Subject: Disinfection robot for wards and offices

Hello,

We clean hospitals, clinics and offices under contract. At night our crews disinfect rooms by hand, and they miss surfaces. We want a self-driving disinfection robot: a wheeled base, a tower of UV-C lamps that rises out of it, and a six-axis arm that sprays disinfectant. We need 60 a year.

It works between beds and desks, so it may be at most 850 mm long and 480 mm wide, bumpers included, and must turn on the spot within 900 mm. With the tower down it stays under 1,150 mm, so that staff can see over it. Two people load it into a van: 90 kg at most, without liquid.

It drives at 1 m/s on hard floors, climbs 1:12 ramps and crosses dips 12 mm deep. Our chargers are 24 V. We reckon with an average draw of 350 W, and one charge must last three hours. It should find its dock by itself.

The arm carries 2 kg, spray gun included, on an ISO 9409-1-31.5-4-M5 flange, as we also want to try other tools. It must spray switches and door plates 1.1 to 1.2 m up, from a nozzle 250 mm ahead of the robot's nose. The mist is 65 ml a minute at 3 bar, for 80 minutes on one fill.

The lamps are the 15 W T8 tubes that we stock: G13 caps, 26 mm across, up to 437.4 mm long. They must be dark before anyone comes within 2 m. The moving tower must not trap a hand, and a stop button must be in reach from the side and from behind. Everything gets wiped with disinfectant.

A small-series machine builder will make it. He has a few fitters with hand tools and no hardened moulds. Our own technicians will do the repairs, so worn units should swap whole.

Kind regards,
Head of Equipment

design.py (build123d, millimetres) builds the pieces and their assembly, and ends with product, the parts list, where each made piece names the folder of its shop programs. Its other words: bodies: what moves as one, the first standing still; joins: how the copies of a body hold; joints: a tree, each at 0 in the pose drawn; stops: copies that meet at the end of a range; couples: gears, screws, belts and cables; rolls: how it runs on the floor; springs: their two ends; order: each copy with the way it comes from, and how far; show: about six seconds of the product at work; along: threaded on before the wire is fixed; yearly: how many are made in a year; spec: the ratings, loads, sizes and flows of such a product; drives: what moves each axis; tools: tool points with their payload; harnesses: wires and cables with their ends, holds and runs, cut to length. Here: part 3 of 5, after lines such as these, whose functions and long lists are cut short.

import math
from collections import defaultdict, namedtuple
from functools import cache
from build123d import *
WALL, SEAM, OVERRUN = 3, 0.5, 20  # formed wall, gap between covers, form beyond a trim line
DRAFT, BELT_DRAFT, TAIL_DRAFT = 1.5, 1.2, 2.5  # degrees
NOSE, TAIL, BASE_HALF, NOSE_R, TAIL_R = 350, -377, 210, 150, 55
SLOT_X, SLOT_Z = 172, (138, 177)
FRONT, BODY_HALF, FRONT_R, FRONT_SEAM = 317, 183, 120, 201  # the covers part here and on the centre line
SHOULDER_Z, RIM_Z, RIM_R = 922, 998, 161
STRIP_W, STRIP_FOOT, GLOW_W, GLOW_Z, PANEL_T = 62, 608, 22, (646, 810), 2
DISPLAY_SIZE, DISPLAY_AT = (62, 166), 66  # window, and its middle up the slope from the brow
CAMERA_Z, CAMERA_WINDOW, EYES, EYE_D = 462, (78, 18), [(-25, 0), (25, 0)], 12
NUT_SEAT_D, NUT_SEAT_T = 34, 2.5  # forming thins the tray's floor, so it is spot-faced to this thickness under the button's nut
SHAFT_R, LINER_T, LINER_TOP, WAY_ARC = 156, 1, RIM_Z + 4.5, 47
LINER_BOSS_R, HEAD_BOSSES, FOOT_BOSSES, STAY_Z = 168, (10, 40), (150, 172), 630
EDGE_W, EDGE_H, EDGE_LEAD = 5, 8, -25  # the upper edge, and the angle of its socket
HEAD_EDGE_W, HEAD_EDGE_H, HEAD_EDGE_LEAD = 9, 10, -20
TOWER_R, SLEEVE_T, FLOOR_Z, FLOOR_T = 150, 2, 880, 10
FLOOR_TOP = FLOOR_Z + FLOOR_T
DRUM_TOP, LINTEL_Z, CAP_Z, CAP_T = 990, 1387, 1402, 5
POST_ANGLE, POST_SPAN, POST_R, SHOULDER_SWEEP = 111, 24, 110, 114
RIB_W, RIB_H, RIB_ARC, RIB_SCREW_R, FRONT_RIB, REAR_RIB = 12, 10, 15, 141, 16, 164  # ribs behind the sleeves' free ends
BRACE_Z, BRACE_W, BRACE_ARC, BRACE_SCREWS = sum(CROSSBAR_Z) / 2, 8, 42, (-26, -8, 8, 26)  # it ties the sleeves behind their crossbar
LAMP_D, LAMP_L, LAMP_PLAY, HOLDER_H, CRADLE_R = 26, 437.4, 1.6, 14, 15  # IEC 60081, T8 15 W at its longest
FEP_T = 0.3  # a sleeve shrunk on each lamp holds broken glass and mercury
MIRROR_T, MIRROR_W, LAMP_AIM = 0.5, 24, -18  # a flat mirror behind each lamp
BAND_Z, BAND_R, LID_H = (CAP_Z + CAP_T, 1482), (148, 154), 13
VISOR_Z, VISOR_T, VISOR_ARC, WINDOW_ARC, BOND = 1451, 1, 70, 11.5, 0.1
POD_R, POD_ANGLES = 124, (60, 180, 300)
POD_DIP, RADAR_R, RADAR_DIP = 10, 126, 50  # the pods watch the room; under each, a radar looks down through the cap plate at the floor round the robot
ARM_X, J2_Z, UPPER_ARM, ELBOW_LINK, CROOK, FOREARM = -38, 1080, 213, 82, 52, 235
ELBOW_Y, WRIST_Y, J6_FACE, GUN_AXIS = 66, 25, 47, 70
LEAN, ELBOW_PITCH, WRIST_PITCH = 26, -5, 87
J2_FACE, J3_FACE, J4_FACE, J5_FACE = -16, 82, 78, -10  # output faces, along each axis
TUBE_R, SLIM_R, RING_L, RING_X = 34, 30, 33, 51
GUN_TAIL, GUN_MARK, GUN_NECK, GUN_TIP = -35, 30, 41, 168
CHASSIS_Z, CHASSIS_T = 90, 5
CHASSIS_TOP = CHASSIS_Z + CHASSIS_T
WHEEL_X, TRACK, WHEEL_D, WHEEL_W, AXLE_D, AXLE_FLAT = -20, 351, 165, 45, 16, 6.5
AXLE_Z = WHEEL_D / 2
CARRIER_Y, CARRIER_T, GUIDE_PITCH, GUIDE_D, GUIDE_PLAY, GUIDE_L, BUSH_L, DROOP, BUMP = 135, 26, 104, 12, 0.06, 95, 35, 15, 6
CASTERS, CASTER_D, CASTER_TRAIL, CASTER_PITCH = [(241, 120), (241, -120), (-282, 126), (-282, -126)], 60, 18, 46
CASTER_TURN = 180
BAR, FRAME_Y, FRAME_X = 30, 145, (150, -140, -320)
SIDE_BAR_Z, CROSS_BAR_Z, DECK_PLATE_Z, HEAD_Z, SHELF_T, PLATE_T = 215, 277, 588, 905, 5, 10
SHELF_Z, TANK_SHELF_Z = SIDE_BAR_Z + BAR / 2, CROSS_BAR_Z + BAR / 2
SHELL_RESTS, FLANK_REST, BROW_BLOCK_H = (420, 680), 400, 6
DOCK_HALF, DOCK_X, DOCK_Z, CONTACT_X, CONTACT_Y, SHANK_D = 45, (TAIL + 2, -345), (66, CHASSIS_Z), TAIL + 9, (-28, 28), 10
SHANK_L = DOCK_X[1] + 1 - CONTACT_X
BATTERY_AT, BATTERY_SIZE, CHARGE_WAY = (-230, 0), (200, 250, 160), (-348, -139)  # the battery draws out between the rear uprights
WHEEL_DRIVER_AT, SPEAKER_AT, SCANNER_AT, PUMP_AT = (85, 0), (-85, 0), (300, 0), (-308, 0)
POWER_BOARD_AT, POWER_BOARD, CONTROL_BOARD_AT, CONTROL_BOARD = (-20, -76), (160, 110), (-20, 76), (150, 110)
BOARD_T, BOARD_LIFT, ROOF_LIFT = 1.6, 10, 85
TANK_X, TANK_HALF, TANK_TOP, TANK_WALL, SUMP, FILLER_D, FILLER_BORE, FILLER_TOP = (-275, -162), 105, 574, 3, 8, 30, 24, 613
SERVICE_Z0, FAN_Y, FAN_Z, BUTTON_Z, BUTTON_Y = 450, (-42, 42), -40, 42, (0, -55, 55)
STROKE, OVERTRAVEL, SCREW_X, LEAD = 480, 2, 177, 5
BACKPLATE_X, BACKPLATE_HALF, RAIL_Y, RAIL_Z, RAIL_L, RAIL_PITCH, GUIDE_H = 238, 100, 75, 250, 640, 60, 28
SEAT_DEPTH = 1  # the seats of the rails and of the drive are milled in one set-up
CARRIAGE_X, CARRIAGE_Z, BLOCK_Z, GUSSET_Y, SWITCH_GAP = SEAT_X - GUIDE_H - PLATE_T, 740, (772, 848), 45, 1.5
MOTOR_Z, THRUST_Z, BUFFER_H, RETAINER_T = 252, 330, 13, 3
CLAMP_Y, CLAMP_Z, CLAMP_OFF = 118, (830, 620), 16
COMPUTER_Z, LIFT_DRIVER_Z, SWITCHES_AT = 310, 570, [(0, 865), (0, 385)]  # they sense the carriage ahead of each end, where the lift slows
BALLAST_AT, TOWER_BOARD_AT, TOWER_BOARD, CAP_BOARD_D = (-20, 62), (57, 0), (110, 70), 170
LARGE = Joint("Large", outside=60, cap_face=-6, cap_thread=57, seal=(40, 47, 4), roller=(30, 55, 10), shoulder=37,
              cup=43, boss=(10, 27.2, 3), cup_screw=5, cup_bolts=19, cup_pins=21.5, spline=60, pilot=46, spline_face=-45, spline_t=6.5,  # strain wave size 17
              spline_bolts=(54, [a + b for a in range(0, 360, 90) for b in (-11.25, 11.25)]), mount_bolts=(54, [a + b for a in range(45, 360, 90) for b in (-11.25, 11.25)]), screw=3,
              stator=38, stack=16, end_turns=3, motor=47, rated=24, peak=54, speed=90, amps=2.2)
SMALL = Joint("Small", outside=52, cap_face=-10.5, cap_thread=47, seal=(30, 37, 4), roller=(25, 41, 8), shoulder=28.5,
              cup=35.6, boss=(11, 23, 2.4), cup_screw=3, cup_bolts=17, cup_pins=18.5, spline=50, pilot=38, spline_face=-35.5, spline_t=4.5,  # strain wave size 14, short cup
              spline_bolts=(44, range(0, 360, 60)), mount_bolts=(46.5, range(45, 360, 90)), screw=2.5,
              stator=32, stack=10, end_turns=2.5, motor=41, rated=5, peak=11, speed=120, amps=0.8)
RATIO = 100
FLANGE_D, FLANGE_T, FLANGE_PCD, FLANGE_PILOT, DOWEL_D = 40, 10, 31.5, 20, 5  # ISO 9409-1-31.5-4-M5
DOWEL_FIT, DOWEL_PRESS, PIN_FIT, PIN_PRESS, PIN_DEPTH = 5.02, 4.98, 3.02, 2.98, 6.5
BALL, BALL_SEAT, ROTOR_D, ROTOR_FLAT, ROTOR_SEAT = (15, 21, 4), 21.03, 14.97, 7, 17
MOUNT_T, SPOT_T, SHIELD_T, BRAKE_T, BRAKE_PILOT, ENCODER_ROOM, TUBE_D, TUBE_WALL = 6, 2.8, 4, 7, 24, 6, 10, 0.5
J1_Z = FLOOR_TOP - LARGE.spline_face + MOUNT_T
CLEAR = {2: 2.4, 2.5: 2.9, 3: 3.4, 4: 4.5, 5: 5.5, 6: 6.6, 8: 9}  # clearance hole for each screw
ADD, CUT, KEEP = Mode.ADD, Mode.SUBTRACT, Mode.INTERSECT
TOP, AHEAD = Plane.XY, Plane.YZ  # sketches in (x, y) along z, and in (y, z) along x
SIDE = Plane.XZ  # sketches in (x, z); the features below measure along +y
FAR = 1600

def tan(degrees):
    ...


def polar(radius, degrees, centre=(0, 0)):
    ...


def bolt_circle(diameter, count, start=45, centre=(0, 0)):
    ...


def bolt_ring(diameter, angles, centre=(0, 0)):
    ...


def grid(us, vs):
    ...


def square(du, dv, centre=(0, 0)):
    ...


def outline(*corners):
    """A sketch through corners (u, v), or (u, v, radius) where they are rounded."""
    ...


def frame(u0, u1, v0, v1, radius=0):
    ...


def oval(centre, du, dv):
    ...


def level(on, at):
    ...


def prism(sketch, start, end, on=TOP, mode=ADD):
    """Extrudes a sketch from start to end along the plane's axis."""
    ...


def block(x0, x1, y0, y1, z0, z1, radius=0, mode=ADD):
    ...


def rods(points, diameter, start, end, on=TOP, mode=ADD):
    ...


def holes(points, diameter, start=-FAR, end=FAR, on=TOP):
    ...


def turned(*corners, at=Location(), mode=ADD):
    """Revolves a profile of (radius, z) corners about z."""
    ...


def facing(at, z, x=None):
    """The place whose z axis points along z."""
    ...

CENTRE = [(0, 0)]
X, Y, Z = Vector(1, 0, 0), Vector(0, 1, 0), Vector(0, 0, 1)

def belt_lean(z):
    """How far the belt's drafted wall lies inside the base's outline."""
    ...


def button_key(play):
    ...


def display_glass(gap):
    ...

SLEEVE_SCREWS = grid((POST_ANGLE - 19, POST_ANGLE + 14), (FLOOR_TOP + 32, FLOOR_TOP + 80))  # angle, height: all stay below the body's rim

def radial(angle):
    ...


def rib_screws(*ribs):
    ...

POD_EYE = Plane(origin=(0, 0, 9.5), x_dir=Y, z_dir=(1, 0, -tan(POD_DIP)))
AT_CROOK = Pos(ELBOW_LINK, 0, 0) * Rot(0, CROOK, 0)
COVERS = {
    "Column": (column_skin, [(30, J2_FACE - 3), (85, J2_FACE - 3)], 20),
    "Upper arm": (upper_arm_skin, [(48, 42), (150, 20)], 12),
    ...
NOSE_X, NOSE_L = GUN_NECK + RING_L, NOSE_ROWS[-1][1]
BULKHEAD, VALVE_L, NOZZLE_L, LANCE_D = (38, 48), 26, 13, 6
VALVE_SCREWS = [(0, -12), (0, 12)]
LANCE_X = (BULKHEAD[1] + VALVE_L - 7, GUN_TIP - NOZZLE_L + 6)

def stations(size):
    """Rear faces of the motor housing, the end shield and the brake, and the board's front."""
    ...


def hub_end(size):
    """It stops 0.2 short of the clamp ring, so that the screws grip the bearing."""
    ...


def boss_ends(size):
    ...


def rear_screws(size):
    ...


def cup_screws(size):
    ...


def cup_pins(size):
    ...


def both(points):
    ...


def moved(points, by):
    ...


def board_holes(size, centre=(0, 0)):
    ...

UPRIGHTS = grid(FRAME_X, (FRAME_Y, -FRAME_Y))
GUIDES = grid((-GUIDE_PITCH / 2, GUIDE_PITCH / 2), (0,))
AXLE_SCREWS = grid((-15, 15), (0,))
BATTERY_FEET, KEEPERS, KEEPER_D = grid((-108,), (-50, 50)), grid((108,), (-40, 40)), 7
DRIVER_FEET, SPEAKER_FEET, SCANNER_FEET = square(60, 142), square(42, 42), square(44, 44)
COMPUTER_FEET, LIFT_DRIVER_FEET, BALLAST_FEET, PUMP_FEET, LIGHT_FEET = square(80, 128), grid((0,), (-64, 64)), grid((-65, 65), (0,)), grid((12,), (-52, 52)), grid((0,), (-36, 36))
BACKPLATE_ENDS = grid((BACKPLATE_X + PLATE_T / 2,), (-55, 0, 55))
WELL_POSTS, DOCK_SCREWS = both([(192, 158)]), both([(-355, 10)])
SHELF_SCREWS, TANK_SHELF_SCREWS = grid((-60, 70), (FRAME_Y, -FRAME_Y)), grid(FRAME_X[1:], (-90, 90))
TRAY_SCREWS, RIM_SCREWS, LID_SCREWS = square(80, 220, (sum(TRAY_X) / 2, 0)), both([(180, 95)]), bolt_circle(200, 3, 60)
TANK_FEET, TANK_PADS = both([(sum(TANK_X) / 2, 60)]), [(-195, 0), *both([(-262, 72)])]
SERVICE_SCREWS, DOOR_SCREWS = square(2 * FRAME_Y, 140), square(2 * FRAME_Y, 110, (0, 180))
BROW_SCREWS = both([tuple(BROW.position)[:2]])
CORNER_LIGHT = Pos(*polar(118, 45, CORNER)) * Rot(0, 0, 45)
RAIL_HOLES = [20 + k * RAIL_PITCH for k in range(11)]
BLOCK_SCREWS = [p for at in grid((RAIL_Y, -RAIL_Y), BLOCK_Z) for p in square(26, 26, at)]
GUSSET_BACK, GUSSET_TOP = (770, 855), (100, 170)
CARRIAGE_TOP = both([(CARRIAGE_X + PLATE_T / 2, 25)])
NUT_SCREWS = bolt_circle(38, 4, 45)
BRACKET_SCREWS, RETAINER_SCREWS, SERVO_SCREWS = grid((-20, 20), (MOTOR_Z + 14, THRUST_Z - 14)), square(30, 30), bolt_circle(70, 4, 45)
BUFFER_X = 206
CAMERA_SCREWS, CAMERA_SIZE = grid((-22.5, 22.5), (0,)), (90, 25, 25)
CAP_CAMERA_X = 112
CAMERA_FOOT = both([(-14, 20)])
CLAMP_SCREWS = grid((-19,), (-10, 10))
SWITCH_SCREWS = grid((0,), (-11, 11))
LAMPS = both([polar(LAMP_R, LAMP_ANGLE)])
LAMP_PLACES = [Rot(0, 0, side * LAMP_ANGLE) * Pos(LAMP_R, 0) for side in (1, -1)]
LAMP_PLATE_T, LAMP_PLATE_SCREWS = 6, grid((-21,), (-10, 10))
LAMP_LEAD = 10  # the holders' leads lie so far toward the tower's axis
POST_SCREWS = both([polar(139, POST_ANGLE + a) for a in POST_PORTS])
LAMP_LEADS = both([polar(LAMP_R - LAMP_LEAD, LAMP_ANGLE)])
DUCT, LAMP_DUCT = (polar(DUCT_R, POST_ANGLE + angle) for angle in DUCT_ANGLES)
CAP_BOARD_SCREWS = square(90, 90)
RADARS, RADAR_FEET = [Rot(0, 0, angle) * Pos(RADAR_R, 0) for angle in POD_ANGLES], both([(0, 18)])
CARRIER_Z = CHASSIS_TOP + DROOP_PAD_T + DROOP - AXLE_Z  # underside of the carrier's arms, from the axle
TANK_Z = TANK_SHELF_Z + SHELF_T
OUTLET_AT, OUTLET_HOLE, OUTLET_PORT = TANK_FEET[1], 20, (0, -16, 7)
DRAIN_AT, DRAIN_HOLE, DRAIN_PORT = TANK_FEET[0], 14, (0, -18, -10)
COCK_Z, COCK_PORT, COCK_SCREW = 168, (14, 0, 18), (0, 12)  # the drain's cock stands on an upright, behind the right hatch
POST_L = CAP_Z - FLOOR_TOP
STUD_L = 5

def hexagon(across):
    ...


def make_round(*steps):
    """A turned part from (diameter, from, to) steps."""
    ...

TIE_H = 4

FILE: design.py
def make_tie_mount():
    with BuildPart() as part:
        block(-6, 6, -6, 6, 0, 1, 1)
        block(-4, 4, -2, 2, 1, TIE_H)
        block(-2, 2, -2, 2, 1, TIE_H - 1.4, mode=CUT)
    return part.part


# ---------------------------------------------------------------- Bought units
PLUGS = {"XT60": (15.5, 8.2, 8), "XT30": (10.2, 5.2, 6), "Mini-Fit 2x5": (22.2, 9.6, 9), "JST VH 2": (7.9, 8.5, 7), "JST VH 3": (11.8, 8.5, 7), "JST XH 2": (7.3, 5.7, 5), "JST XH 3": (9.8, 5.7, 5),
         "JST XH 4": (12.3, 5.7, 5), "USB-A": (12, 4.5, 9), "USB-C": (8.3, 2.5, 6.5)}  # wide, thick, deep
SOCKETS = {  # plug, mouth, way out, row
    "Battery": {"power": ("XT60", (-100, -100, 120), -X, Y)},
    "Wheel driver": {"power": ("XT30", (20, -14, 31), Z, Y), "bus": ("JST XH 3", (20, 14, 31), Z, Y), "left": ("Mini-Fit 2x5", (-48, 40, 19), -X, Y), "right": ("Mini-Fit 2x5", (-48, -40, 19), -X, Y),
                     "release": ("JST XH 2", (20, -40, 31), Z, Y)},
    "Lift driver": {"power": ("XT30", (-38, 30, 20), -X, Y), "motor": ("Mini-Fit 2x5", (-38, -25, 20), -X, Y), "bus": ("JST XH 3", (38, -25, 20), X, Y), "edge": ("JST XH 4", (-24, 58, 20), Y, X)},
    "Lift servo": {"motor": ("Mini-Fit 2x5", (0, -30, -40), -Y, Z)},
    "Computer": {"power": ("JST VH 2", (-58, -25, 24), -X, Y), "bus": ("JST XH 3", (58, 40, 24), X, Y), "scanner": ("USB-A", (0, -56, 20), -Y, X), "camera": ("USB-A", (14, 56, 20), Y, X),
                 "display": ("USB-A", (-58, 40, 24), -X, Y), "tower": ("USB-A", (58, -25, 24), X, Y), "arm bus": ("JST XH 3", (42, 56, 24), Y, X)},
    "Scanner": {"data": ("USB-C", (-10, 30, 20), Y, X)},
    "Depth camera": {"data": ("USB-C", (0, 0, 0), -Z, X)},
    "Display": {"data": ("USB-C", (14, -60, -10), -Z, Y)},
    "Sonar": {"bus": ("JST XH 4", (0, 0, -12), -Z, Y)},
    "Range sensor": {"bus": ("JST XH 4", (0, 0, -12), -Z, Y)},
    "Dock receiver": {"bus": ("JST XH 4", (0, 0, -12), -Z, Y)},
    "Radar": {"signal": ("JST XH 4", (0, 0, 24), Z, Y)},
    "Safety edge": {"signal": ("JST XH 2", (*polar(RIM_R + 4, EDGE_LEAD), -12), -Z, Vector(*polar(1, EDGE_LEAD + 90)))},
    "Head edge": {"signal": ("JST XH 2", (*polar(SHAFT_R + 12.5, HEAD_EDGE_LEAD), PLATE_T + 2), Z, Vector(*polar(1, HEAD_EDGE_LEAD + 90)))},
    "Limit switch": {"signal": ("JST XH 3", (8, 0, 12), X, Z)},
    "Corner light": {"light": ("JST XH 3", (-6, 0, 16), -X, Y)},
    "Strip light": {"light": ("JST XH 3", (0, -70, -8), -Z, X)},
    "Ballast": {"power": ("JST VH 2", (60, 0, 17), X, Y), "foot": ("JST VH 3", (10, 0, 28), Z, X), "head": ("JST VH 3", (-40, 0, 28), Z, X)},
}


def sockets(unit):
    for plug, at, out, row in SOCKETS[unit].values():
        wide, thick, deep = PLUGS[plug]
        prism(frame(-wide / 2 - 0.3, wide / 2 + 0.3, -thick / 2 - 0.3, thick / 2 + 0.3), -deep, 0, Plane(at, row, out), CUT)
        if "XT" in plug:
            rods(grid((-wide / 4.2, wide / 4.2), (0,)), thick / 2.4, -deep, -0.5, Plane(at, row, out))


def make_box(unit, size, feet, screw, lifted=0):
    """A cased unit on two flanges."""
    (x, y, z), us, vs = size, *zip(*feet)
    with BuildPart() as part:
        block(-x / 2, x / 2, -y / 2, y / 2, 0, z, 3)
        block(min(us) - 1.6 * screw, max(us) + 1.6 * screw, min(vs) - 1.6 * screw, max(vs) + 1.6 * screw, 0, 3, 2)
        if lifted:
            block(-x, x, 6 - y / 2, y / 2 - 6, 0, lifted, mode=CUT)
        holes(feet, CLEAR[screw])
        sockets(unit)
    return part.part


def make_battery():
    """Its case stands 1 above the chassis, on a plate whose slots slide under the keepers."""
    x = BATTERY_SIZE[0] / 2
    with BuildPart() as part:
        add(make_box("Battery", BATTERY_SIZE, BATTERY_FEET + KEEPERS, 5))
        for side in (1, -1):
            block(-FAR, FAR, *sorted((side * 58, side * FAR)), 0, 1, mode=CUT)
        for at in moved(KEEPERS, (8, 0)):
            prism(oval(at, KEEPER_D + 17, KEEPER_D + 0.6), 0, 3, mode=CUT)
        prism(frame(-x - 24, 10 - x, -50, 50, 8) - frame(-x - 21, 20 - x, -47, 47, 5), 115, 135)  # handle
    return part.part


def make_keeper():
    with BuildPart() as part:
        add(make_round((5, -CHASSIS_T, 0), (KEEPER_D, 0, 3.2), (14, 3.2, 7)))
        prism(hexagon(4), 4, 7, mode=CUT)
    return part.part


def radar_nose(play):
    return frame(-9 - play, 7 + play, -11 - play, 11 + play, 2)


RADAR_FACE = Plane(origin=(-1, 0, -16), x_dir=Y, z_dir=(1, 0, -tan(RADAR_DIP)))

def make_radar():
    with BuildPart() as part:
        prism(radar_nose(0), -24, 0)
        split(bisect_by=RADAR_FACE, keep=Keep.BOTTOM)
        block(-11, 10, -22, 22, 0, 2, 4)
        block(-5, 5, -13, 13, 2, 24, 1)
        holes(RADAR_FEET, CLEAR[3])
        sockets("Radar")
    return part.part


HUB_Y = TRACK / 2 - CARRIER_Y  # the hub motor lies along z, from the carrier's middle


def make_hub_stator():
    with BuildPart() as part:
        add(make_round((AXLE_D, -17, HUB_Y + 19), (104, HUB_Y - 14, HUB_Y + 14)))
        block(AXLE_FLAT, 10, -10, 10, -17, 15, mode=CUT)
    return part.part


def make_hub_rotor():
    with BuildPart() as part:
        rods(CENTRE, 130, HUB_Y - WHEEL_W / 2, HUB_Y + WHEEL_W / 2)
        add(make_round((AXLE_D + 0.1, 0, HUB_Y + 19.5), (105, HUB_Y - 14.2, HUB_Y + 14.2)), mode=CUT)
    return part.part


def make_tyre():
    z0, z1 = HUB_Y - WHEEL_W / 2, HUB_Y + WHEEL_W / 2
    with BuildPart() as part:
        turned((65, z0), (WHEEL_D / 2, z0, 9), (WHEEL_D / 2, z1, 9), (65, z1))
    return part.part


CASTER_TOP = CHASSIS_Z - 3
CASTER_AXLE = (-CASTER_TRAIL, CASTER_D / 2)


def make_caster_plate():
    with BuildPart() as part:
        block(-30, 30, -30, 30, CASTER_TOP, CHASSIS_Z, 6)
        add(make_round((20, CASTER_TOP - 6, CASTER_TOP), (36, CASTER_TOP - 9, CASTER_TOP - 5)))
        holes(square(CASTER_PITCH, CASTER_PITCH), CLEAR[5])
    return part.part


def make_caster_fork():
    (x, z), crown = CASTER_AXLE, CASTER_TOP - 13
    with BuildPart() as part:
        prism(outline((16, crown), (-17, crown), (x - 12, z - 10, 7), (x + 7, z - 10, 9)), -16, 16, SIDE)
        block(-FAR, FAR, -12.5, 12.5, 0, crown - 3, mode=CUT)
        rods(CENTRE, 48, crown, CASTER_TOP - 0.1)
        rods([CASTER_AXLE], 8, -17, 17, SIDE)
        add(make_round((20.2, CASTER_TOP - 6, CASTER_TOP), (36.2, CASTER_TOP - 9.1, CASTER_TOP - 4.9)), mode=CUT)
    return part.part


def make_caster_wheel():
    with BuildPart() as part:
        turned((4.05, -12.3), (CASTER_D / 2, -12.3, 6), (CASTER_D / 2, 12.3, 6), (4.05, 12.3))
    return part.part


def make_scanner():
    with BuildPart() as part:
        block(-30, 30, -30, 30, 0, 39, 6)
        turned((0, 39), (28, 39), (26, 79, 3), (0, 79))
        holes(SCANNER_FEET, 4, 0, 7)
        sockets("Scanner")
    return part.part


def make_depth_camera():
    with BuildPart() as part:
        prism(oval((0, 0), *CAMERA_SIZE[:2]), 0, CAMERA_SIZE[2])
        holes(CAMERA_SCREWS, 3, 0, 6)
        holes(EYES + CENTRE, EYE_D - 2, CAMERA_SIZE[2] - 1.5, CAMERA_SIZE[2])
        sockets("Depth camera")
    return part.part


def make_display():
    x, y = DISPLAY_SIZE[0] / 2, DISPLAY_SIZE[1] / 2
    with BuildPart() as part:
        block(-x - 7, x + 7, -y - 5, y + 5, -10, 0, 10)
        prism(display_glass(0), 0, WALL + PANEL_T)
        sockets("Display")
    return part.part


def make_wall_sensor(unit, wide, high):
    """Its ears are bonded behind a cover, and its face stands in the opening."""
    with BuildPart() as part:
        prism(oval((0, 0), wide - 1, high - 1), -12, WALL + 1)
        chamfer(part.edges().group_by(Axis.Z)[-1], 1)
        block(-6, 6, -high / 2 - 10, high / 2 + 10, -2, 0, 3)
        holes({(0, (high - wide) / 2), (0, (wide - high) / 2)}, wide - 7, WALL, WALL + 1)
        sockets(unit)
    return part.part


def make_strip_light():
    with BuildPart() as part:
        block(-13, 13, -86, 86, -8, 0, 3)
        with Locations(*grid((0,), range(-66, 67, 12))):
            Box(10, 6, 1.4)
        sockets("Strip light")
    return part.part


def make_speaker():
    with BuildPart() as part:
        block(-25, 25, -25, 25, 0, 2, 4)
        turned((0, 2), (23, 2), (14, 12), (14, 22), (0, 22))
        holes(SPEAKER_FEET, CLEAR[3])
    return part.part


PUMP_PORT = (-4, 45, 24)


def make_pump():
    x, y, z = PUMP_PORT
    with BuildPart() as part:
        block(-20, 19, -58, 58, 0, 3, 4)
        block(-22, 16, 8 - y, y - 8, 3, 42, 4)
        rods([(x, 0)], 34, 42, 62)
        rods([(x, z)], 9, -y, y, SIDE)
        holes(PUMP_FEET, CLEAR[4])
    return part.part


def make_tank_outlet():
    """A barbed bung in the tank's roof, with a tube and level probe down into the sump."""
    r, tip = OUTLET_HOLE / 2, TANK_Z - SUMP + TANK_WALL + 3 - TANK_TOP
    with BuildPart() as part:
        turned((0, tip), (4, tip), (4, -8), (r - 1, -8), (r + 0.9, -4.5), (r + 0.4, -4.5), (r + 0.4, 0), (r + 4, 0), (r + 4, 2), (r, 2), (r, 12), (0, 12))
        rods([(0, OUTLET_PORT[2])], 9, OUTLET_PORT[1], 0, SIDE)
        holes(CENTRE, 4, tip, OUTLET_PORT[2] + 2.5)
        holes([(0, OUTLET_PORT[2])], 3.8, OUTLET_PORT[1], 0, SIDE)
    return part.part


def make_drain_elbow():
    """A barbed bung under the tank's sump."""
    r, (_, y, z) = DRAIN_HOLE / 2, DRAIN_PORT
    with BuildPart() as part:
        turned((0, 6), (r - 0.5, 6), (r + 0.9, 4.5), (r + 0.4, 4.5), (r + 0.4, 0), (r + 4, 0), (r + 4, -2), (r, -2), (r, z - 7), (0, z - 7))
        rods([(0, z)], 11, y, 0, SIDE)
        holes(CENTRE, 7, z - 4, 6)
        holes([(0, z)], 6, y, 0, SIDE)
    return part.part


def make_drain_cock():
    """A tongue under its foot lies in the upright's slot; a hose pushes on its spout."""
    (x, _, z), valve = COCK_PORT, 42
    with BuildPart() as part:
        block(-12, x + 10, -8, 20, 0, 3, 2)
        block(-3.9, 3.9, -8, -2, -2, 0)
        block(x, valve + 9, -8, 8, 3, z + 9, 2)
        turned((0, z), (4, z), (4, z + 15), (4.6, z + 15), (3.6, z + 22), (0, z + 22), at=Pos(valve, 0))
        rods([(x + 10, 0)], 8, z, z + 13)
        block(x + 8, x + 12, -12, 12, z + 12, z + 20, 1.5)  # handle
        holes([(valve, 0)], 6, z + 9, z + 22)
        holes([COCK_SCREW], CLEAR[5])
    return part.part


def make_tank_pad():
    with BuildPart() as part:
        block(-15, 15, -15, 15, TANK_TOP - DECK_PLATE_Z - 0.3, 0)
    return part.part


def make_hose_union():
    with BuildPart() as part:
        block(-10, 10, -10, 10, 0, 2, 2)
        rods(CENTRE, 9, 2, 20)
        rods([(0, 8)], 9, -14, 0, SIDE)
    return part.part


def make_filler_cap():
    r = FILLER_BORE / 2 + 0.4
    with BuildPart() as part:
        turned((0, 0), (r - 3, 0), (r - 3, -10), (r - 1.2, -10), (r, -7), (r, 0), (16, 0), (16, -2), (27, -2), (27, 9, 4), (0, 9))
        holes(CENTRE, 1)  # vent
    return part.part


def make_neck_grommet():
    """Keeps what is spilt in the tray."""
    bore, rim = FILLER_D / 2 - 0.6, FILLER_D / 2 + 5.2
    with BuildPart() as part:
        turned((bore + 1, -6), (rim - 1, -6), (rim, -4), (rim, 0), (rim + 3, 0), (rim + 3, 0.8), (bore, 0.8), (bore, -4))
    return part.part


def make_panel_switch(head, height):
    with BuildPart() as part:
        turned((0, -30), (11, -30), (11, 0), (14.5, 0), (14.5, 4), (9, 4), (9, height - 6), (head / 2, height - 6), (head / 2, height, 4), (0, height))
    return part.part


def make_stop_button():
    with BuildPart() as part:
        add(make_panel_switch(38, 28))
        prism(button_key(0.05), SEAM - NUT_SEAT_T, 0)
    return part.part


def make_fan():
    with BuildPart() as part:
        block(-30, 30, -30, 30, -15, 0, 4)
        holes(CENTRE, 57)
        rods(CENTRE, 26, -15, -1)
        with Locations((0, 0, -14)), PolarLocations(20, 4, 45):
            Box(20, 3, 2)
        holes(square(50, 50), 4)
    return part.part


def make_rail():
    """Size 15, along y."""
    half = [(7.5, 0), (7.5, 6), (5.5, 8), (5.5, 10), (7.5, 12), (7.5, 15)]
    with BuildPart() as part:
        prism(outline(*half, *[(-x, z) for x, z in half[::-1]]), 0, RAIL_L, SIDE)
        holes(grid((0,), RAIL_HOLES), CLEAR[4])
        holes(grid((0,), RAIL_HOLES), 7.5, 9.7, 15)
    return part.part


def make_rail_block():
    half = [(17, GUIDE_H), (17, 4.3), (7.55, 4.3), (7.55, 6.05), (5.55, 8.05), (5.55, 9.95), (7.55, 11.95), (7.55, 15.05)]
    with BuildPart() as part:
        prism(outline(*half, *[(-x, z) for x, z in half[::-1]]), -30.7, 30.7, SIDE)
        holes(square(26, 26), 4, GUIDE_H - 7, GUIDE_H)
    return part.part


THRUST_FOOT, STEADY_Z, COUPLING_Z = THRUST_Z - 16, HEAD_Z, MOTOR_Z + 14


def make_ball_screw():
    return make_round((10, COUPLING_Z + 19, THRUST_FOOT - 10), (12, THRUST_FOOT - 10, THRUST_Z), (16, THRUST_Z, STEADY_Z), (10.01, STEADY_Z, STEADY_Z + 9))


def make_ball_nut():
    with BuildPart() as part:
        add(make_round((48, -10, 0), (28, -42, -10)))
        block(-20, 20, -30, 30, -42, 0, mode=KEEP)
        holes(CENTRE, 16.1)
        holes(NUT_SCREWS, CLEAR[5])
    return part.part


def make_lift_servo():
    with BuildPart() as part:
        block(-30, 30, -30, 30, -110, 0, 4)
        holes(bolt_circle(76, 4), 17, -110, -8)
        rods(CENTRE, 49.96, 0, 3)
        holes(SERVO_SCREWS, CLEAR[5])
        add(make_round((14.1, -80, 3), (30.6, -70.2, -19.8)), mode=CUT)
        sockets("Lift servo")
    return part.part


def make_coupling():
    with BuildPart() as part:
        add(make_round((30, 0, 12), (27, 12, 22), (30, 22, 34)))
        add(make_round((14, 0, 17), (10, 17, 34)), mode=CUT)
    return part.part


def make_limit_switch():
    with BuildPart() as part:
        block(-8, 8, -15, 15, 0, 3, 2)
        block(-8, 8, -7, 7, 3, GUIDE_H - SEAT_DEPTH - SWITCH_GAP, 1)
        holes(SWITCH_SCREWS, CLEAR[3])
        sockets("Limit switch")
    return part.part


CLAMP_BORE = 10


def make_cable_clamp():
    with BuildPart() as part:
        block(-24, 13, -15, 15, 0, 3, 2)
        block(-12, 12, -6, 6, 3, CLAMP_OFF + 9)
        holes([(0, CLAMP_OFF)], CLAMP_BORE, on=SIDE)
        holes(CLAMP_SCREWS, CLEAR[4])
    return part.part


def make_lamp():
    with BuildPart() as part:
        rods(CENTRE, LAMP_D + 2 * FEP_T, 0, LAMP_L)
        rods(grid((-6.35, 6.35), (0,)), 2.4, -7, LAMP_L + 7)  # G13
    return part.part


def make_lamp_holder():
    with BuildPart() as part:
        rods(CENTRE, LAMP_D, 0, HOLDER_H)
        prism(oval((10, 0), 35.1, 2.4), HOLDER_H - 7.5, HOLDER_H, mode=CUT)
        holes(CENTRE, 4, 0, 6)
    return part.part


def make_valve():
    with BuildPart() as part:
        block(-10, 17, -16, 16, 0, VALVE_L, 6)
        holes(VALVE_SCREWS, 3, 0, 7)
        holes(CENTRE, LANCE_D, VALVE_L - 8, VALVE_L)
    return part.part


# ---------------------------------------------------------------- Assembly
PLACES, BODIES, HERE = defaultdict(list), defaultdict(list), Location()
JOINS, JOINTS, DRIVES, COUPLES, STOPS, SPRINGS = [], [], [], [], [], []
OVER = Rot(180, 0, 0)


class Bench:
    """A sub-assembly: the body that it moves with, its frame, and the steps that build it."""

    def __init__(self, body, at=HERE, steps=None):
        self.body, self.at, self.steps = body, at, [] if steps is None else steps

    def within(self, at=HERE, body=None):
        return Bench(body or self.body, self.at * at, self.steps)

    def aside(self, at=HERE, body=None):
        return Bench(body or self.body, self.at * at)

    def point(self, *p):
        return [round(v, 3) for v in (self.at * Pos(*p or (0, 0, 0))).position]

    def way(self, v):
        return [round(c, 6) for c in ((self.at * Pos(v)).position - self.at.position).normalized()]

    def copy(self, piece, at=HERE, body=None):
        PLACES[piece].append(self.at * at)
        BODIES[body or self.body].append(f"{piece}-{len(PLACES[piece])}")
        return BODIES[body or self.body][-1]

    def step(self, names, way=Z, travel=60, then=None, **more):
        """They come from the given way; then is a further move, outward."""
        moves = {"path": [[c * v.length for c in self.way(v)] for v in (way * travel, then)]} if then else {"from": self.way(way), "travel": travel}
        self.steps.append({"put": names, **(moves if any("put" in s for s in self.steps) else {}), **more})
        return names

    def put(self, piece, *places, join=None, body=None, **moves):
        """Puts copies of a piece in one step; join is (to which copy, how)."""
        names = self.step([self.copy(piece, at, body) for at in places or [HERE]], **moves)
        JOINS.extend([name, *join] for name in names if join)
        return names if len(names) > 1 else names[0]

    def fit(self, name, group, **moves):
        self.steps.append({"group": name, "steps": group.steps})
        self.step(["@" + name], **moves)

    def screws(self, piece, points, height, on=TOP, side=1, **more):
        """Screws or standoffs that bear at a height along the plane's axis, and come from that side."""
        way = (level(on, 1).origin - on.origin) * side
        more.setdefault("travel", 2 + (STUD_L if "Standoff" in piece else int(piece.split("x")[-1])))
        return self.put(piece, *[facing(level(on, height).from_local_coords(p), way, on.x_dir) for p in points], way=way, **more)

    def joint(self, name, moves, axis=Z, at=(0, 0, 0), kind="hinge", **more):
        JOINTS.append({"name": name, "type": kind, "on": self.body, "moves": moves, "at": self.point(*at), "axis": self.way(axis), **more})


def up(z):
    return Pos(0, 0, z)


def at_each(points, z, turn=HERE):
    return [Pos(*p, z) * turn for p in points]


def mount_board(bench, piece, feet, **moves):
    bench.screws("Standoff M3x10", feet, 0)
    bench.put(piece, up(BOARD_LIFT))
    bench.screws("Button screw M3x6", feet, BOARD_LIFT + BOARD_T, **moves)


def mount_box(bench, piece, feet, screw="Button screw M4x10", flange=3):
    bench.put(piece)
    bench.screws(screw, feet, flange)


def build_wheel(base, side):
    """In the frame of the carrier: the axle along +y."""
    foot, top = CHASSIS_TOP - AXLE_Z, CHASSIS_TOP + GUIDE_L - AXLE_Z
    base.put("Guide post", *at_each(GUIDES, foot))
    base.screws("Button screw M6x16", GUIDES, foot - CHASSIS_T, side=-1)
    pad, _ = base.put("Droop pad", *at_each(GUIDES, foot), travel=GUIDE_L + 5, join=("Chassis plate-1", "glue"))
    unit, hub = base.aside(body=f"{side} carrier"), facing((0, 0, 0), Y, Z)
    carrier = unit.put("Wheel carrier")
    unit.put("Guide bush", *at_each(GUIDES, CARRIER_Z), join=(carrier, "press"))
    stator, rotor, _ = unit.step([unit.copy("Hub stator", hub), unit.copy("Hub rotor", hub, f"{side} wheel"), unit.copy("Tyre", hub, f"{side} wheel")], -Z)
    unit.put("Axle cap", way=-Z)
    unit.screws("Cap screw M6x35", AXLE_SCREWS, -16, side=-1)
    base.fit(f"{side} drive", unit, travel=180)
    seat = CARRIER_Z + BUSH_L
    for name, at in zip(base.put("Wheel spring", *at_each(GUIDES, seat)), GUIDES):
        SPRINGS.append({"copy": name, "from": ["base", base.point(*at, top)], "to": [unit.body, base.point(*at, seat)]})
    bridge = base.put("Spring bridge", up(top))
    base.screws("Button screw M6x16", GUIDES, top + CHASSIS_T)
    base.joint(f"{side} suspension", unit.body, kind="slide", range=[-DROOP, BUMP])
    STOPS.extend({"joint": f"{side} suspension", "at": at, "between": [carrier, other]} for at, other in ((-DROOP, pad), (BUMP, bridge)))
    unit.joint(f"{side} wheel", f"{side} wheel", Y if side == "left" else -Y, (0, HUB_Y, 0))
    DRIVES.append({"joint": f"{side} wheel", "by": [stator, rotor], "rated": 8, "peak": 16, "speed": 780, "brake": True})


def build_chassis(base):
    base.put("Grommet 18", Pos(*CHARGE_WAY, CHASSIS_TOP), join=(base.put("Chassis plate", up(CHASSIS_Z)), "press"))
    for n, at in enumerate(CASTERS, 1):
        caster, axle, feet = base.within(Pos(*at) * Rot(0, 0, CASTER_TURN)), (CASTER_AXLE[0], 0, CASTER_AXLE[1]), square(CASTER_PITCH, CASTER_PITCH)
        caster.step([caster.copy("Caster plate"), caster.copy("Caster fork", body=f"fork {n}"), caster.copy("Caster wheel", facing(axle, Y, X), f"caster {n}")], -Z)
        caster.put("Washer M5", *at_each(feet, CASTER_TOP - 1), way=-Z, travel=10)
        caster.screws("Button screw M5x8", feet, CASTER_TOP - 1, side=-1)
        caster.joint(f"swivel {n}", f"fork {n}", at=(0, 0, CASTER_TOP - 5))
        caster.within(body=f"fork {n}").joint(f"caster {n}", f"caster {n}", -Y, axle)
    dock, contacts = base.aside(), grid(CONTACT_Y, (sum(DOCK_Z) / 2,))
    dock.put("Charging contact", *[facing((CONTACT_X, *p), -X, Y) for p in contacts], way=-X, join=(dock.put("Dock block"), "glue"))
    dock.screws("Cap screw M5x10", contacts, CONTACT_X + SHANK_L, AHEAD)
    base.fit("charging dock", dock, way=-Z)
    base.screws("Button screw M4x10", DOCK_SCREWS, CHASSIS_Z - 5, side=-1, travel=35)
    build_wheel(base.within(Pos(WHEEL_X, CARRIER_Y, AXLE_Z)), "left")
    build_wheel(base.within(Pos(WHEEL_X, -CARRIER_Y, AXLE_Z) * Rot(0, 0, 180)), "right")
    deck = base.within(up(CHASSIS_TOP))
    bay = deck.within(Pos(*BATTERY_AT))
    bay.put("Battery keeper", *at_each(KEEPERS, 0))
    bay.put("Battery", way=-X, travel=300)
    bay.screws("Button screw M5x8", BATTERY_FEET, 3)
    mount_box(deck.within(Pos(*WHEEL_DRIVER_AT)), "Wheel driver", DRIVER_FEET, "Button screw M4x8")
    mount_box(deck.within(Pos(*SPEAKER_AT)), "Speaker", SPEAKER_FEET, "Button screw M3x6", 2)
    for side in (1, -1):
        x, y, _ = CORNER_LIGHT.position
        mount_box(deck.within(Pos(x, side * y) * Rot(0, 0, side * 45)), "Corner light", LIGHT_FEET, "Cap screw M3x8")
    deck.put("Scanner", Pos(*SCANNER_AT))
    deck.screws("Button screw M4x10", moved(SCANNER_FEET, SCANNER_AT), -CHASSIS_T, side=-1)


SERVICE = facing((FRAME_X[2] - BAR / 2, 0, SERVICE_Z0), -X, -Y)
DOOR = facing((FRAME_X[2] - BAR / 2, 0, 0), -X, -Y)  # on the rear uprights


def build_frame(base):
    base.put("Tall upright", *at_each(UPRIGHTS[:2], CHASSIS_TOP))
    base.put("Rear upright", *at_each(UPRIGHTS[2:], CHASSIS_TOP))
    base.screws("Button screw M8x20", UPRIGHTS, CHASSIS_Z, side=-1)
    base.put("Slot nut", *[facing((FRAME_X[0], side * (FRAME_Y + BAR / 2), STAY_Z), side * Y, Z) for side in (1, -1)], travel=300)
    drain = base.within(facing((FRAME_X[1], -FRAME_Y - BAR / 2, COCK_Z), -Y, X))
    drain.put("Slot nut", Pos(*COCK_SCREW) * Rot(0, 0, 90), way=Y, travel=430)
    mount_box(drain, "Drain cock", [COCK_SCREW], "Button screw M5x10")
    bars = [(facing((FRAME_X[1] + BAR / 2, y, SIDE_BAR_Z), X, Y), X, [(*p, SHELF_Z) for p in SHELF_SCREWS if p[1] == y]) for y in (FRAME_Y, -FRAME_Y)]
    bars += [(facing((x, BAR / 2 - FRAME_Y, CROSS_BAR_Z), Y, X), Y, [(*p, TANK_SHELF_Z) for p in TANK_SHELF_SCREWS if p[0] == x]) for x in FRAME_X[1:]]
    for n, (at, along, nuts) in enumerate(bars, 1):
        bar = base.aside()
        bar.put("Frame bar", at)
        bar.put("Slot nut", *[facing(p, Z, along) for p in nuts], way=along, travel=2 * FRAME_Y)
        base.fit(f"bar {n}", bar, travel=700)
    for side, x in ((1, FRAME_X[0]), (-1, FRAME_X[1])):
        base.screws("Button screw M8x45", grid((FRAME_Y, -FRAME_Y), (SIDE_BAR_Z,)), x + side * BAR / 2, AHEAD, side)
        base.screws("Button screw M8x45", grid(FRAME_X[1:], (CROSS_BAR_Z,)), side * (FRAME_Y + BAR / 2), SIDE, side)
    for piece, z, screws in (("Board shelf", SHELF_Z, SHELF_SCREWS), ("Tank shelf", TANK_SHELF_Z, TANK_SHELF_SCREWS)):
        base.put(piece, up(z), travel=700)
        base.screws("Button screw M5x12", screws, z + SHELF_T)
    mount_board(base.within(Pos(*POWER_BOARD_AT, SHELF_Z + SHELF_T)), "Power board", board_holes(POWER_BOARD))
    mount_board(base.within(Pos(*CONTROL_BOARD_AT, SHELF_Z + SHELF_T)), "Control board", board_holes(CONTROL_BOARD))
    mount_box(base.within(Pos(*PUMP_AT, TANK_Z)), "Pump", PUMP_FEET, "Button screw M4x8")
    rear, panel = base.within(SERVICE), base.aside(SERVICE)
    door = base.within(DOOR)
    door.put("Slot nut", *at_each(DOOR_SCREWS, 0, Rot(0, 0, 90)), way=Y, travel=480)
    door.screws("Standoff M5x35", DOOR_SCREWS, 0)
    rear.put("Slot nut", *at_each(SERVICE_SCREWS, 0, Rot(0, 0, 90)), way=Y, travel=250)
    panel.put("Service panel")
    for piece, y in zip(("Release key", "Reset button", "Main breaker"), BUTTON_Y):
        panel.put(piece, Pos(y, BUTTON_Z, 2))
        panel.put("Panel nut", Pos(y, BUTTON_Z, -4), way=-Z)
    for y in FAN_Y:
        panel.put("Fan", Pos(y, FAN_Z), way=-Z)
        panel.screws("Button screw M4x10", square(50, 50, (y, FAN_Z)), 2)
    rear.fit("service panel", panel)
    rear.screws("Button screw M5x10", SERVICE_SCREWS, 2)
    tank = base.aside()
    tank.put("Tank outlet", Pos(*OUTLET_AT, TANK_TOP), travel=300, join=(tank.put("Tank"), "press"))
    tank.put("Drain elbow", Pos(*DRAIN_AT, TANK_Z - SUMP), way=-Z, join=("Tank-1", "press"))
    base.fit("tank", tank, travel=330)
    deck = base.aside(up(DECK_PLATE_Z))
    deck.put("Tank pad", *at_each(TANK_PADS, 0), way=-Z, join=(deck.put("Deck plate"), "glue"))
    base.fit("deck", deck)
    base.screws("Button screw M8x20", UPRIGHTS[2:], DECK_PLATE_Z + SHELF_T)


BACK = facing((BACKPLATE_X, 0, 0), X, Y)  # the backplate, drawn in (y, z)
BAY = BACK * up(PLATE_T)
CARRIAGE = facing((CARRIAGE_X, 0, 0), X, Y)
FOLDED = {"J2": -29, "J6": -117, "J5": 66, "J4": 139, "J3": 59, "J1": -24}  # the arm inside the tower; the lift moves, up or down, only while no person is detected


def build_lift(base):
    lift = base.aside()
    back, axis = lift.within(BACK), lift.within(Pos(SCREW_X, 0))
    back.put("Backplate")
    for y in (RAIL_Y, -RAIL_Y):
        rail = back.within(Pos(y, 0, SEAT_DEPTH) * Rot(0, 180, 0))
        _, *blocks = rail.step([rail.copy("Rail", Pos(0, RAIL_Z)), *[rail.copy("Rail block", Pos(0, z), "tower") for z in BLOCK_Z]])
        rail.screws("Cap screw M4x16", [(0, RAIL_Z + z) for z in RAIL_HOLES[:8]], 9.7)
        rail.screws("Cap screw M4x16", [(0, RAIL_Z + z) for z in RAIL_HOLES[8:]], 9.7, aside={name: [0, 0, -200] for name in blocks})
    for at in SWITCHES_AT:
        mount_box(back.within(Pos(*at) * OVER), "Limit switch", SWITCH_SCREWS, "Cap screw M3x8")
    drive, screw = axis.aside(), axis.aside(body="lift screw")
    spindle, nut = screw.step([screw.copy("Ball screw"), screw.copy("Ball nut", up(FLOOR_Z), "tower")])
    steady, _ = screw.step([screw.copy("Steady inner ring", up(STEADY_Z)), screw.copy("Steady outer ring", up(STEADY_Z), "base")])
    JOINS.append([steady, spindle, "press"])
    screw.put("Bearing retainer", up(THRUST_Z), body="base", way=-Z)
    for z in (THRUST_Z - 8, THRUST_FOOT):
        screw.step([screw.copy("Thrust inner ring", up(z)), screw.copy("Thrust outer ring", up(z), "base")], -Z)
    screw.put("Locknut", up(THRUST_FOOT - 8), way=-Z)
    drive.put("Drive bracket")
    servo, rotor = drive.step([drive.copy("Lift servo", up(MOTOR_Z)), drive.copy("Servo rotor", up(MOTOR_Z), "lift screw")], -Z)
    drive.screws("Cap screw M5x16", SERVO_SCREWS, MOTOR_Z - 8, side=-1)
    coupling = drive.put("Coupling", up(COUPLING_Z), body="lift screw", join=(rotor, "clamp"), way=Y)
    drive.steps.insert(1, drive.steps.pop())
    drive.fit("ball screw", screw)
    JOINS.append([coupling, spindle, "clamp"])
    drive.screws("Button screw M4x10", RETAINER_SCREWS, THRUST_Z + RETAINER_T)
    low = drive.put("Buffer", Pos(BUFFER_X - SCREW_X, 0, THRUST_Z))
    carriage = lift.aside(body="tower")
    plate = carriage.put("Carriage plate", CARRIAGE)
    carriage.put("Gusset", *[facing((0, y, 0), -Y, X) for y in (GUSSET_Y, -GUSSET_Y)], way=-X)
    carriage.screws("Button screw M6x20", grid((GUSSET_Y, -GUSSET_Y), GUSSET_BACK), CARRIAGE_X + PLATE_T, AHEAD)
    mount_box(carriage.within(CARRIAGE * Pos(CLAMP_Y, CLAMP_Z[0]) * OVER), "Cable clamp", CLAMP_SCREWS)
    lift.fit("carriage", carriage, way=-X)
    tower = lift.within(body="tower")
    tower.screws("Cap screw M4x16", BLOCK_SCREWS, CARRIAGE_X, AHEAD, -1)
    lift.fit("lift drive", drive, way=-X, travel=150)
    back.screws("Button screw M6x20", BRACKET_SCREWS, PLATE_T)
    floor = tower.put("Tower floor", up(FLOOR_Z))
    tower.screws("Button screw M6x20", grid(GUSSET_TOP, (GUSSET_Y, -GUSSET_Y)) + CARRIAGE_TOP, FLOOR_TOP)
    tower.screws("Cap screw M5x20", moved(NUT_SCREWS, (SCREW_X, 0)), FLOOR_Z - 10, side=-1, travel=60, then=-300 * X)
    base.fit("lift", lift, travel=830)
    base.screws("Button screw M6x20", BACKPLATE_ENDS, CHASSIS_Z, side=-1)
    head = base.aside(up(HEAD_Z))
    head.put("Head edge", way=-Z, join=(head.put("Head plate"), "glue"))
    high = head.put("Buffer", Pos(BUFFER_X - 4, 0) * OVER, way=-Z)
    base.fit("head", head)
    base.screws("Button screw M8x25", UPRIGHTS[:2], HEAD_Z + PLATE_T)
    base.screws("Button screw M6x20", BACKPLATE_ENDS, HEAD_Z + PLATE_T)
    base.joint("lift", "tower", at=(BACKPLATE_X - 10, 0, CARRIAGE_Z), kind="slide", range=[OVERTRAVEL - STROKE, OVERTRAVEL], after=FOLDED)
    axis.joint("lift screw", "lift screw", at=(0, 0, THRUST_Z))
    COUPLES.append({"follows": "lift screw", "drive": "lift", "ratio": -360 / LEAD, "between": [spindle, nut], "unit": True})
    DRIVES.append({"joint": "lift", "by": [servo, rotor], "rated": 500, "peak": 1500, "speed": 50, "brake": True})
    STOPS.extend([{"joint": "lift", "at": OVERTRAVEL - STROKE, "between": [plate, low]}, {"joint": "lift", "at": OVERTRAVEL, "between": [floor, high]}])


def build_front_bay(base):
    base.screws("Standoff M4x40", WELL_POSTS, CHASSIS_TOP)
    base.put("Well floor", up(SLOT_Z[0] - WALL))
    base.screws("Button screw M4x10", WELL_POSTS, SLOT_Z[0])
    base.put("Well wall", up(SLOT_Z[0]), join=("Well floor-1", "glue"))
    base.put("Well roof", up(SLOT_Z[1]), join=("Well wall-1", "glue"))
    brow = base.aside(up(SLOT_Z[1] + WALL))
    brow.screws("Insert M4x6", BROW_SCREWS, BROW_BLOCK_H, join=(brow.put("Brow block", join=("Well roof-1", "glue")), "press"))
    base.fit("brow block", brow)
    bay = base.within(BAY)
    mount_box(bay.within(Pos(0, COMPUTER_Z)), "Computer", COMPUTER_FEET)
    mount_box(bay.within(Pos(0, LIFT_DRIVER_Z)), "Lift driver", LIFT_DRIVER_FEET)
    mount_box(bay.within(Pos(CLAMP_Y, CLAMP_Z[1])), "Cable clamp", CLAMP_SCREWS)
    camera = bay.aside(Pos(0, CAMERA_Z, 40))
    camera.put("Depth camera")
    camera.screws("Standoff M3x40", CAMERA_SCREWS, 0, side=-1)
    bay.fit("front camera", camera)
    bay.screws("Cap screw M3x14", moved(CAMERA_SCREWS, (0, CAMERA_Z)), -PLATE_T, side=-1, travel=120, then=250 * X)


def build_joint(link, name, size, moves, dowel, seat, travel):
    """A joint module in the link's frame, its output toward +z; seat is the thickness of what carries it."""
    housing, _, brake, board = stations(size)
    turn, z, kind, large = Rot(0, 0, dowel), size.spline_face, size.name, size is LARGE
    module, motor, shield, rotor = link.aside(), link.aside(), link.aside(), link.aside(body=f"{name} rotor")
    output = module.within(turn, moves)
    gear = module.put(f"{kind} gear housing")
    module.step([module.copy(f"{kind} roller outer ring"), output.copy(f"{kind} roller inner ring")])
    module.put(f"{kind} shaft seal", up(size.cap_face), join=(module.put(f"{kind} bearing cap"), "press"))
    flange = output.put(f"{kind} output flange")
    for pin, at in zip(("Cup pin", "Diamond pin"), at_each(cup_pins(size), hub_end(size) + PIN_DEPTH, OVER)):
        output.put(pin, at, way=-Z, join=(flange, "press"))
    output.put(f"{kind} clamp ring", way=-Z)
    cup = output.put(f"{kind} flexspline", way=-Z)
    output.screws("Cap screw M5x14" if large else "Cap screw M3x12", cup_screws(size), boss_ends(size)[0], side=-1)
    tube = output.put(f"{kind} cable tube", way=-Z, join=(flange, "glue"))
    module.put(f"{kind} circular spline", way=-Z)
    shaft, case, lid = rotor.put(f"{kind} rotor shaft"), motor.put(f"{kind} motor housing"), shield.put(f"{kind} end shield")
    magnets = rotor.put(f"{kind} rotor", way=-Z, join=(shaft, "glue"))
    rotor.put("Tube seal", up(z + size.spline_t), join=(shaft, "press"))
    rotor.put("Wave spring", up(housing + 1), way=-Z)
    for bench, seated, at, way in ((shield, lid, housing + 1 - BALL[2], Z), (motor, case, z - MOUNT_T, -Z)):
        inner, outer = bench.step([rotor.copy("Rotor inner ring", up(at)), bench.copy("Rotor outer ring", up(at))], way)
        JOINS.append([outer, seated, "glue"])
    JOINS.append([inner, shaft, "glue"])  # the rear ring slides under its wave spring
    stator = motor.put(f"{kind} stator", way=-Z, join=(case, "glue"))
    motor.fit(f"{name} rotor", rotor, way=-Z)
    motor.fit(f"{name} shield", shield, way=-Z)
    generator = motor.put(f"{kind} wave generator", body=rotor.body, join=(shaft, "glue"))
    module.fit(f"{name} motor", motor, way=-Z)
    module.screws("Cap screw M3x16" if large else "Cap screw M3x12", bolt_ring(*size.spline_bolts), z - SPOT_T, side=-1, travel=45)
    module.put(f"{kind} brake hub", body=rotor.body, way=-Z, join=(shaft, "glue"))
    module.step([module.copy(f"{kind} brake"), module.copy(f"{kind} brake disc", body=rotor.body)], -Z)
    module.put("Rotor encoder", up(brake), body=rotor.body, way=-Z, join=(shaft, "glue"))
    output.put("Output encoder", up(brake), way=-Z, join=(tube, "glue"))
    module.put(f"{kind} encoder spacer", way=-Z)
    module.put("Spacer sleeve", *at_each(rear_screws(size), board), way=-Z)
    rear = module.within(up(board) * Rot(0, 180, 0))
    rear.put("Board grommet", join=(rear.put(f"{kind} joint board"), "press"))
    module.screws("Cap screw M2x22", rear_screws(size), board - BOARD_T, side=-1)
    if large:  # a small flange stays free for standard tools
        output.put("Dowel", Pos(FLANGE_PCD / 2, 0, -6), join=(flange, "press"))
        output.put("Centring bush", join=(flange, "glue"))
    link.fit(name, module)
    link.screws("Cap screw M3x16" if large else "Cap screw M2.5x10", bolt_ring(*size.mount_bolts), z - MOUNT_T - seat, side=-1, travel=60)
    link.joint(name, moves, range=travel)
    link.joint(rotor.body, rotor.body, at=(0, 0, z))
    COUPLES.append({"follows": rotor.body, "drive": name, "ratio": -RATIO, "between": [generator, cup], "unit": True})
    DRIVES.append({"joint": name, "by": [stator, magnets], "rated": size.rated, "peak": size.peak, "speed": size.speed, "brake": True})
    return gear


def bolt_flange(bench, grip):
    bench.screws(f"Button screw M5x{grip + 6}", bolt_circle(FLANGE_PCD, 4), grip)


def seat_bone(link, piece, joint, dowel, way):
    """A bone for a small joint brings its own dowel and centring bush."""
    group = link.aside()
    bone = group.put(piece)
    seat = Bench(link.body, joint.at * Rot(0, 0, dowel), group.steps)
    seat.put("Dowel", Pos(FLANGE_PCD / 2, 0, -6), way=-Z, join=(bone, "press"))
    seat.put("Centring bush", way=-Z, join=(bone, "glue"))
    link.fit(piece.lower(), group, way=way)
    return bone


COLUMN = Pos(ARM_X, 0, J1_Z) * Rot(0, -90, 0)
UPPER = Pos(ARM_X, 0, J2_Z) * Rot(0, LEAN - 90, 0)
FLEX = 90 - LEAN + ELBOW_PITCH
ELBOW = UPPER * Pos(UPPER_ARM, ELBOW_Y) * Rot(0, FLEX, 0)
FORE = ELBOW * AT_CROOK
WRIST = FORE * Pos(FOREARM, 0) * Rot(0, -WRIST_PITCH, 0)
GUN = WRIST * facing((GUN_AXIS, WRIST_Y, 0), -Y, -Z)
LINKS = dict(zip(COVERS, (COLUMN, UPPER, ELBOW, FORE, WRIST, GUN)))
MODULES = [Pos(ARM_X, 0, J1_Z), UPPER * facing((0, J2_FACE, 0), -Y, X), UPPER * facing((UPPER_ARM, J3_FACE, 0), Y, X),
           FORE * facing((J4_FACE, 0, 0), X, Y), FORE * facing((FOREARM, J5_FACE, 0), Y, X), WRIST * facing((J6_FACE, WRIST_Y, 0), X, Y)]

def close_link(base, link):
    bench, (_, screws, seat) = base.within(LINKS[link], link.lower()), COVERS[link]
    for side, half in ((1, "back"), (-1, "front")):
        bench.put(f"{link} {half} cover", way=side * Z, travel=200 if link == "Upper arm" else 40)
        bench.screws("Cap screw M3x8", screws, side * (seat + 2), side=side, travel=34)


def build_arm(base):
    j1, j2, j3, j4, j5, j6 = (base.within(at, body) for at, body in zip(MODULES, ("tower", "upper arm", "upper arm", "elbow", "forearm", "wrist")))
    column, _, elbow, forearm, wrist, gun = (base.within(at, link.lower()) for link, at in LINKS.items())
    build_joint(j1, "J1", LARGE, "column", 90, FLOOR_T, [-170, 170])
    j1.put("Splash ring", up(FLOOR_TOP - J1_Z), join=("Large motor housing-1", "press"))
    column.put("Column bone", way=X)
    bolt_flange(j1.within(body="column"), 10)
    upper = base.aside(body="upper arm")
    upper.put("Upper arm bone", UPPER)
    build_joint(upper.within(j2.at), "J2", LARGE, "column", LEAN, 10, [-120 - LEAN, 120 - LEAN])
    JOINTS[-2].update(on="column", moves="upper arm", axis=base.way(Y))  # its flange stands still, and its housing turns
    build_joint(upper.within(j3.at), "J3", LARGE, "elbow", FLEX + 180, 10, [-142 - FLEX, 128 - FLEX])
    base.fit("upper arm", upper, way=Y)
    bolt_flange(j2.within(Rot(0, 0, LEAN), "column"), 6)
    elbow.put("Elbow bone", AT_CROOK, way=Y)
    bolt_flange(j3.within(Rot(0, 0, FLEX), "elbow"), 6)
    gear = build_joint(j4, "J4", SMALL, "forearm", 0, 6, [-170, 170])
    for link in ("Column", "Elbow", "Upper arm"):
        close_link(base, link)
    j4.put("Long ring", up(RING_X - J4_FACE), join=(gear, "glue"))
    seat_bone(forearm, "Forearm bone", j4, 0, X)
    bolt_flange(j4.within(body="forearm"), 10)
    build_joint(j5, "J5", SMALL, "wrist", -WRIST_PITCH, 6, [WRIST_PITCH - 120, WRIST_PITCH + 120])
    seat_bone(wrist, "Wrist bone", j5, -WRIST_PITCH, Y)
    bolt_flange(j5.within(Rot(0, 0, -WRIST_PITCH), "wrist"), 6)
    build_joint(j6, "J6", SMALL, "gun", 90, 6, [-180, 180])
    bracket = seat_bone(gun, "Gun bracket", j6, 90, Y)
    bolt_flange(j6.within(body="gun"), 6)
    jet = gun.within(facing((0, 0, 0), X, Y))
    valve = jet.put("Valve", up(BULKHEAD[1]))
    jet.screws("Cap screw M3x16", VALVE_SCREWS, BULKHEAD[0], side=-1)
    lance = jet.put("Lance", up(LANCE_X[0]), join=(valve, "glue"))  # both its threads go in with anaerobic sealant
    jet.put("Long ring", up(GUN_NECK), travel=130, join=(bracket, "glue"))
    jet.put("Gun nose", up(NOSE_X), travel=110)
    jet.put("Nozzle", up(GUN_TIP - NOZZLE_L), join=(lance, "glue"))
    for link in ("Gun", "Wrist", "Forearm"):
        close_link(base, link)


LAMP_Z = BAND_Z[0] - HOLDER_H - LAMP_PLAY - LAMP_L


def build_tower(tower):
    for at in both([BALLAST_AT]):
        mount_box(tower.within(Pos(*at, FLOOR_Z) * OVER), "Ballast", BALLAST_FEET)
    mount_board(tower.within(Pos(*TOWER_BOARD_AT, FLOOR_Z) * OVER), "Tower board", board_holes(TOWER_BOARD), travel=70, then=-300 * X)
    tower.put("Hose union", Pos(-110, 0, FLOOR_Z) * OVER, way=-Z, join=("Tower floor-1", "glue"))
    tower.put("Grommet 7", *at_each(LAMP_LEADS, FLOOR_TOP), travel=10, join=("Tower floor-1", "press"))
    middle = up(FLOOR_TOP + POST_L / 2)
    for n, (side, flip) in enumerate(((1, HERE), (-1, OVER))):
        post = tower.aside()
        bond = (post.put("Tower post", middle * Rot(0, 0, side * POST_ANGLE) * flip), "glue")
        post.within(Pos(*LAMPS[n], LAMP_Z) * Rot(0, 0, side * LAMP_AIM)).put("Flat reflector", way=X, join=bond)
        tower.fit(f"post {n + 1}", post, way=Vector(*polar(1, side * POST_ANGLE)))
    tower.screws("Button screw M6x20", POST_SCREWS, FLOOR_Z, side=-1)
    for n, at in enumerate(LAMP_PLACES):
        seat, foot = tower.within(at), tower.aside(at * up(LAMP_Z - HOLDER_H))
        foot.put("Lamp holder")
        foot.screws("Standoff M4x50", CENTRE, 0, side=-1)
        seat.fit(f"lamp foot {n + 1}", foot, travel=POST_L + 10)
    tower.screws("Cap screw M4x16", LAMPS, FLOOR_Z, side=-1)
    cap = tower.aside()
    cap.put("Cap plate", up(CAP_Z))
    top = cap.within(up(BAND_Z[0]))
    top.put("Grommet 18", *at_each(both([DUCT, LAMP_DUCT]), 0), travel=10, join=("Cap plate-1", "press"))
    eye = top.within(Pos(CAP_CAMERA_X, 0))
    mount_box(eye, "Camera bracket", CAMERA_FOOT, "Button screw M4x6", 2)
    eye = eye.within(facing((0, 0, VISOR_Z - BAND_Z[0]), X, Y))
    eye.put("Depth camera")
    eye.screws("Button screw M3x6", CAMERA_SCREWS, -2, side=-1)
    mount_board(top, "Cap board", CAP_BOARD_SCREWS)
    top.screws("Standoff M4x85", LID_SCREWS, 0)
    tower.fit("cap", cap)
    tower.screws("Button screw M6x20", POST_SCREWS, BAND_Z[0])
    for n, at in enumerate(LAMP_PLACES, 1):
        seat, head = tower.within(at), tower.aside(at * up(BAND_Z[0]))
        seat.put("Lamp", up(LAMP_Z), travel=POST_L + 50, join=(f"Lamp holder-{n}", "clamp"))
        head.put("Grommet 7", Pos(-LAMP_LEAD, 0, LAMP_PLATE_T), travel=10, join=(head.put("Lamp plate"), "press"))
        head.put("Lamp holder", OVER, way=-Z)
        head.screws("Button screw M4x10", CENTRE, LAMP_PLATE_T)
        seat.fit(f"lamp head {n}", head)
        seat.screws("Button screw M4x10", LAMP_PLATE_SCREWS, BAND_Z[0] + LAMP_PLATE_T)
    for side, piece in ((1, "Left sleeve"), (-1, "Right sleeve")):
        sleeve, ribs = tower.aside(), ((FRONT_RIB, FLOOR_TOP), (FRONT_RIB, CAP_Z - RIB_H), (REAR_RIB, CAP_Z - RIB_H))
        sleeve.put("Sleeve rib", *[up(z) * Rot(0, 0, side * angle) for angle, z in ribs], way=-side * Y, join=(sleeve.put(piece), "glue"))
        tower.fit(piece, sleeve, way=Vector(*polar(1, side * (POST_ANGLE + 12))), travel=200)
        for angle, z in SLEEVE_SCREWS:
            tower.screws("Button screw M4x6", [(0, z)], TOWER_R, radial(side * angle))
    tower.screws("Cap screw M4x16", both(rib_screws(FRONT_RIB)), FLOOR_Z, side=-1, travel=110, then=-300 * X)
    tower.screws("Cap screw M4x16", both(rib_screws(FRONT_RIB, REAR_RIB)), BAND_Z[0])
    back = tower.within(up(BRACE_Z) * Rot(0, 0, 180))
    back.put("Sleeve brace")
    for angle in BRACE_SCREWS:
        back.screws("Button screw M4x10", CENTRE, TOWER_R, radial(angle))
    for at in RADARS:
        mount_box(tower.within(up(BAND_Z[0]) * at), "Radar", RADAR_FEET, "Button screw M3x6", 2)
    band = tower.aside()
    bond = (band.put("Light band", join=("Cap plate-1", "glue")), "glue")
    band.put("Band pane", way=-X, join=bond)
    tower.fit("band", band, travel=100)
    tower.put("Visor", way=X, travel=150, join=bond)
    lid = tower.aside(up(BAND_Z[1]))
    lid.put("Lid")
    for angle in POD_ANGLES:
        pod = lid.within(Rot(0, 0, angle) * Pos(POD_R, 0, LID_H))
        pod.within(POD_EYE.location).put("Person detector", join=(pod.put("Pod", join=("Lid-1", "glue")), "glue"))
    tower.fit("lid", lid)
    tower.screws("Button screw M4x10", LID_SCREWS, BAND_Z[1] + LID_H)


ON_FRONT = facing((FRONT - WALL, 0, 0), X, Y)


def on_belt(side, x, z):
    """On the inner face of a belt, looking out."""
    return facing((x, side * (BASE_HALF - WALL - belt_lean(z)), z), (0, side, tan(BELT_DRAFT)), -side * X)


def mount_stop(cover, wall=WALL):
    cover.put("Stop button")
    cover.put("Panel nut", up(-wall - 4), way=-Z)
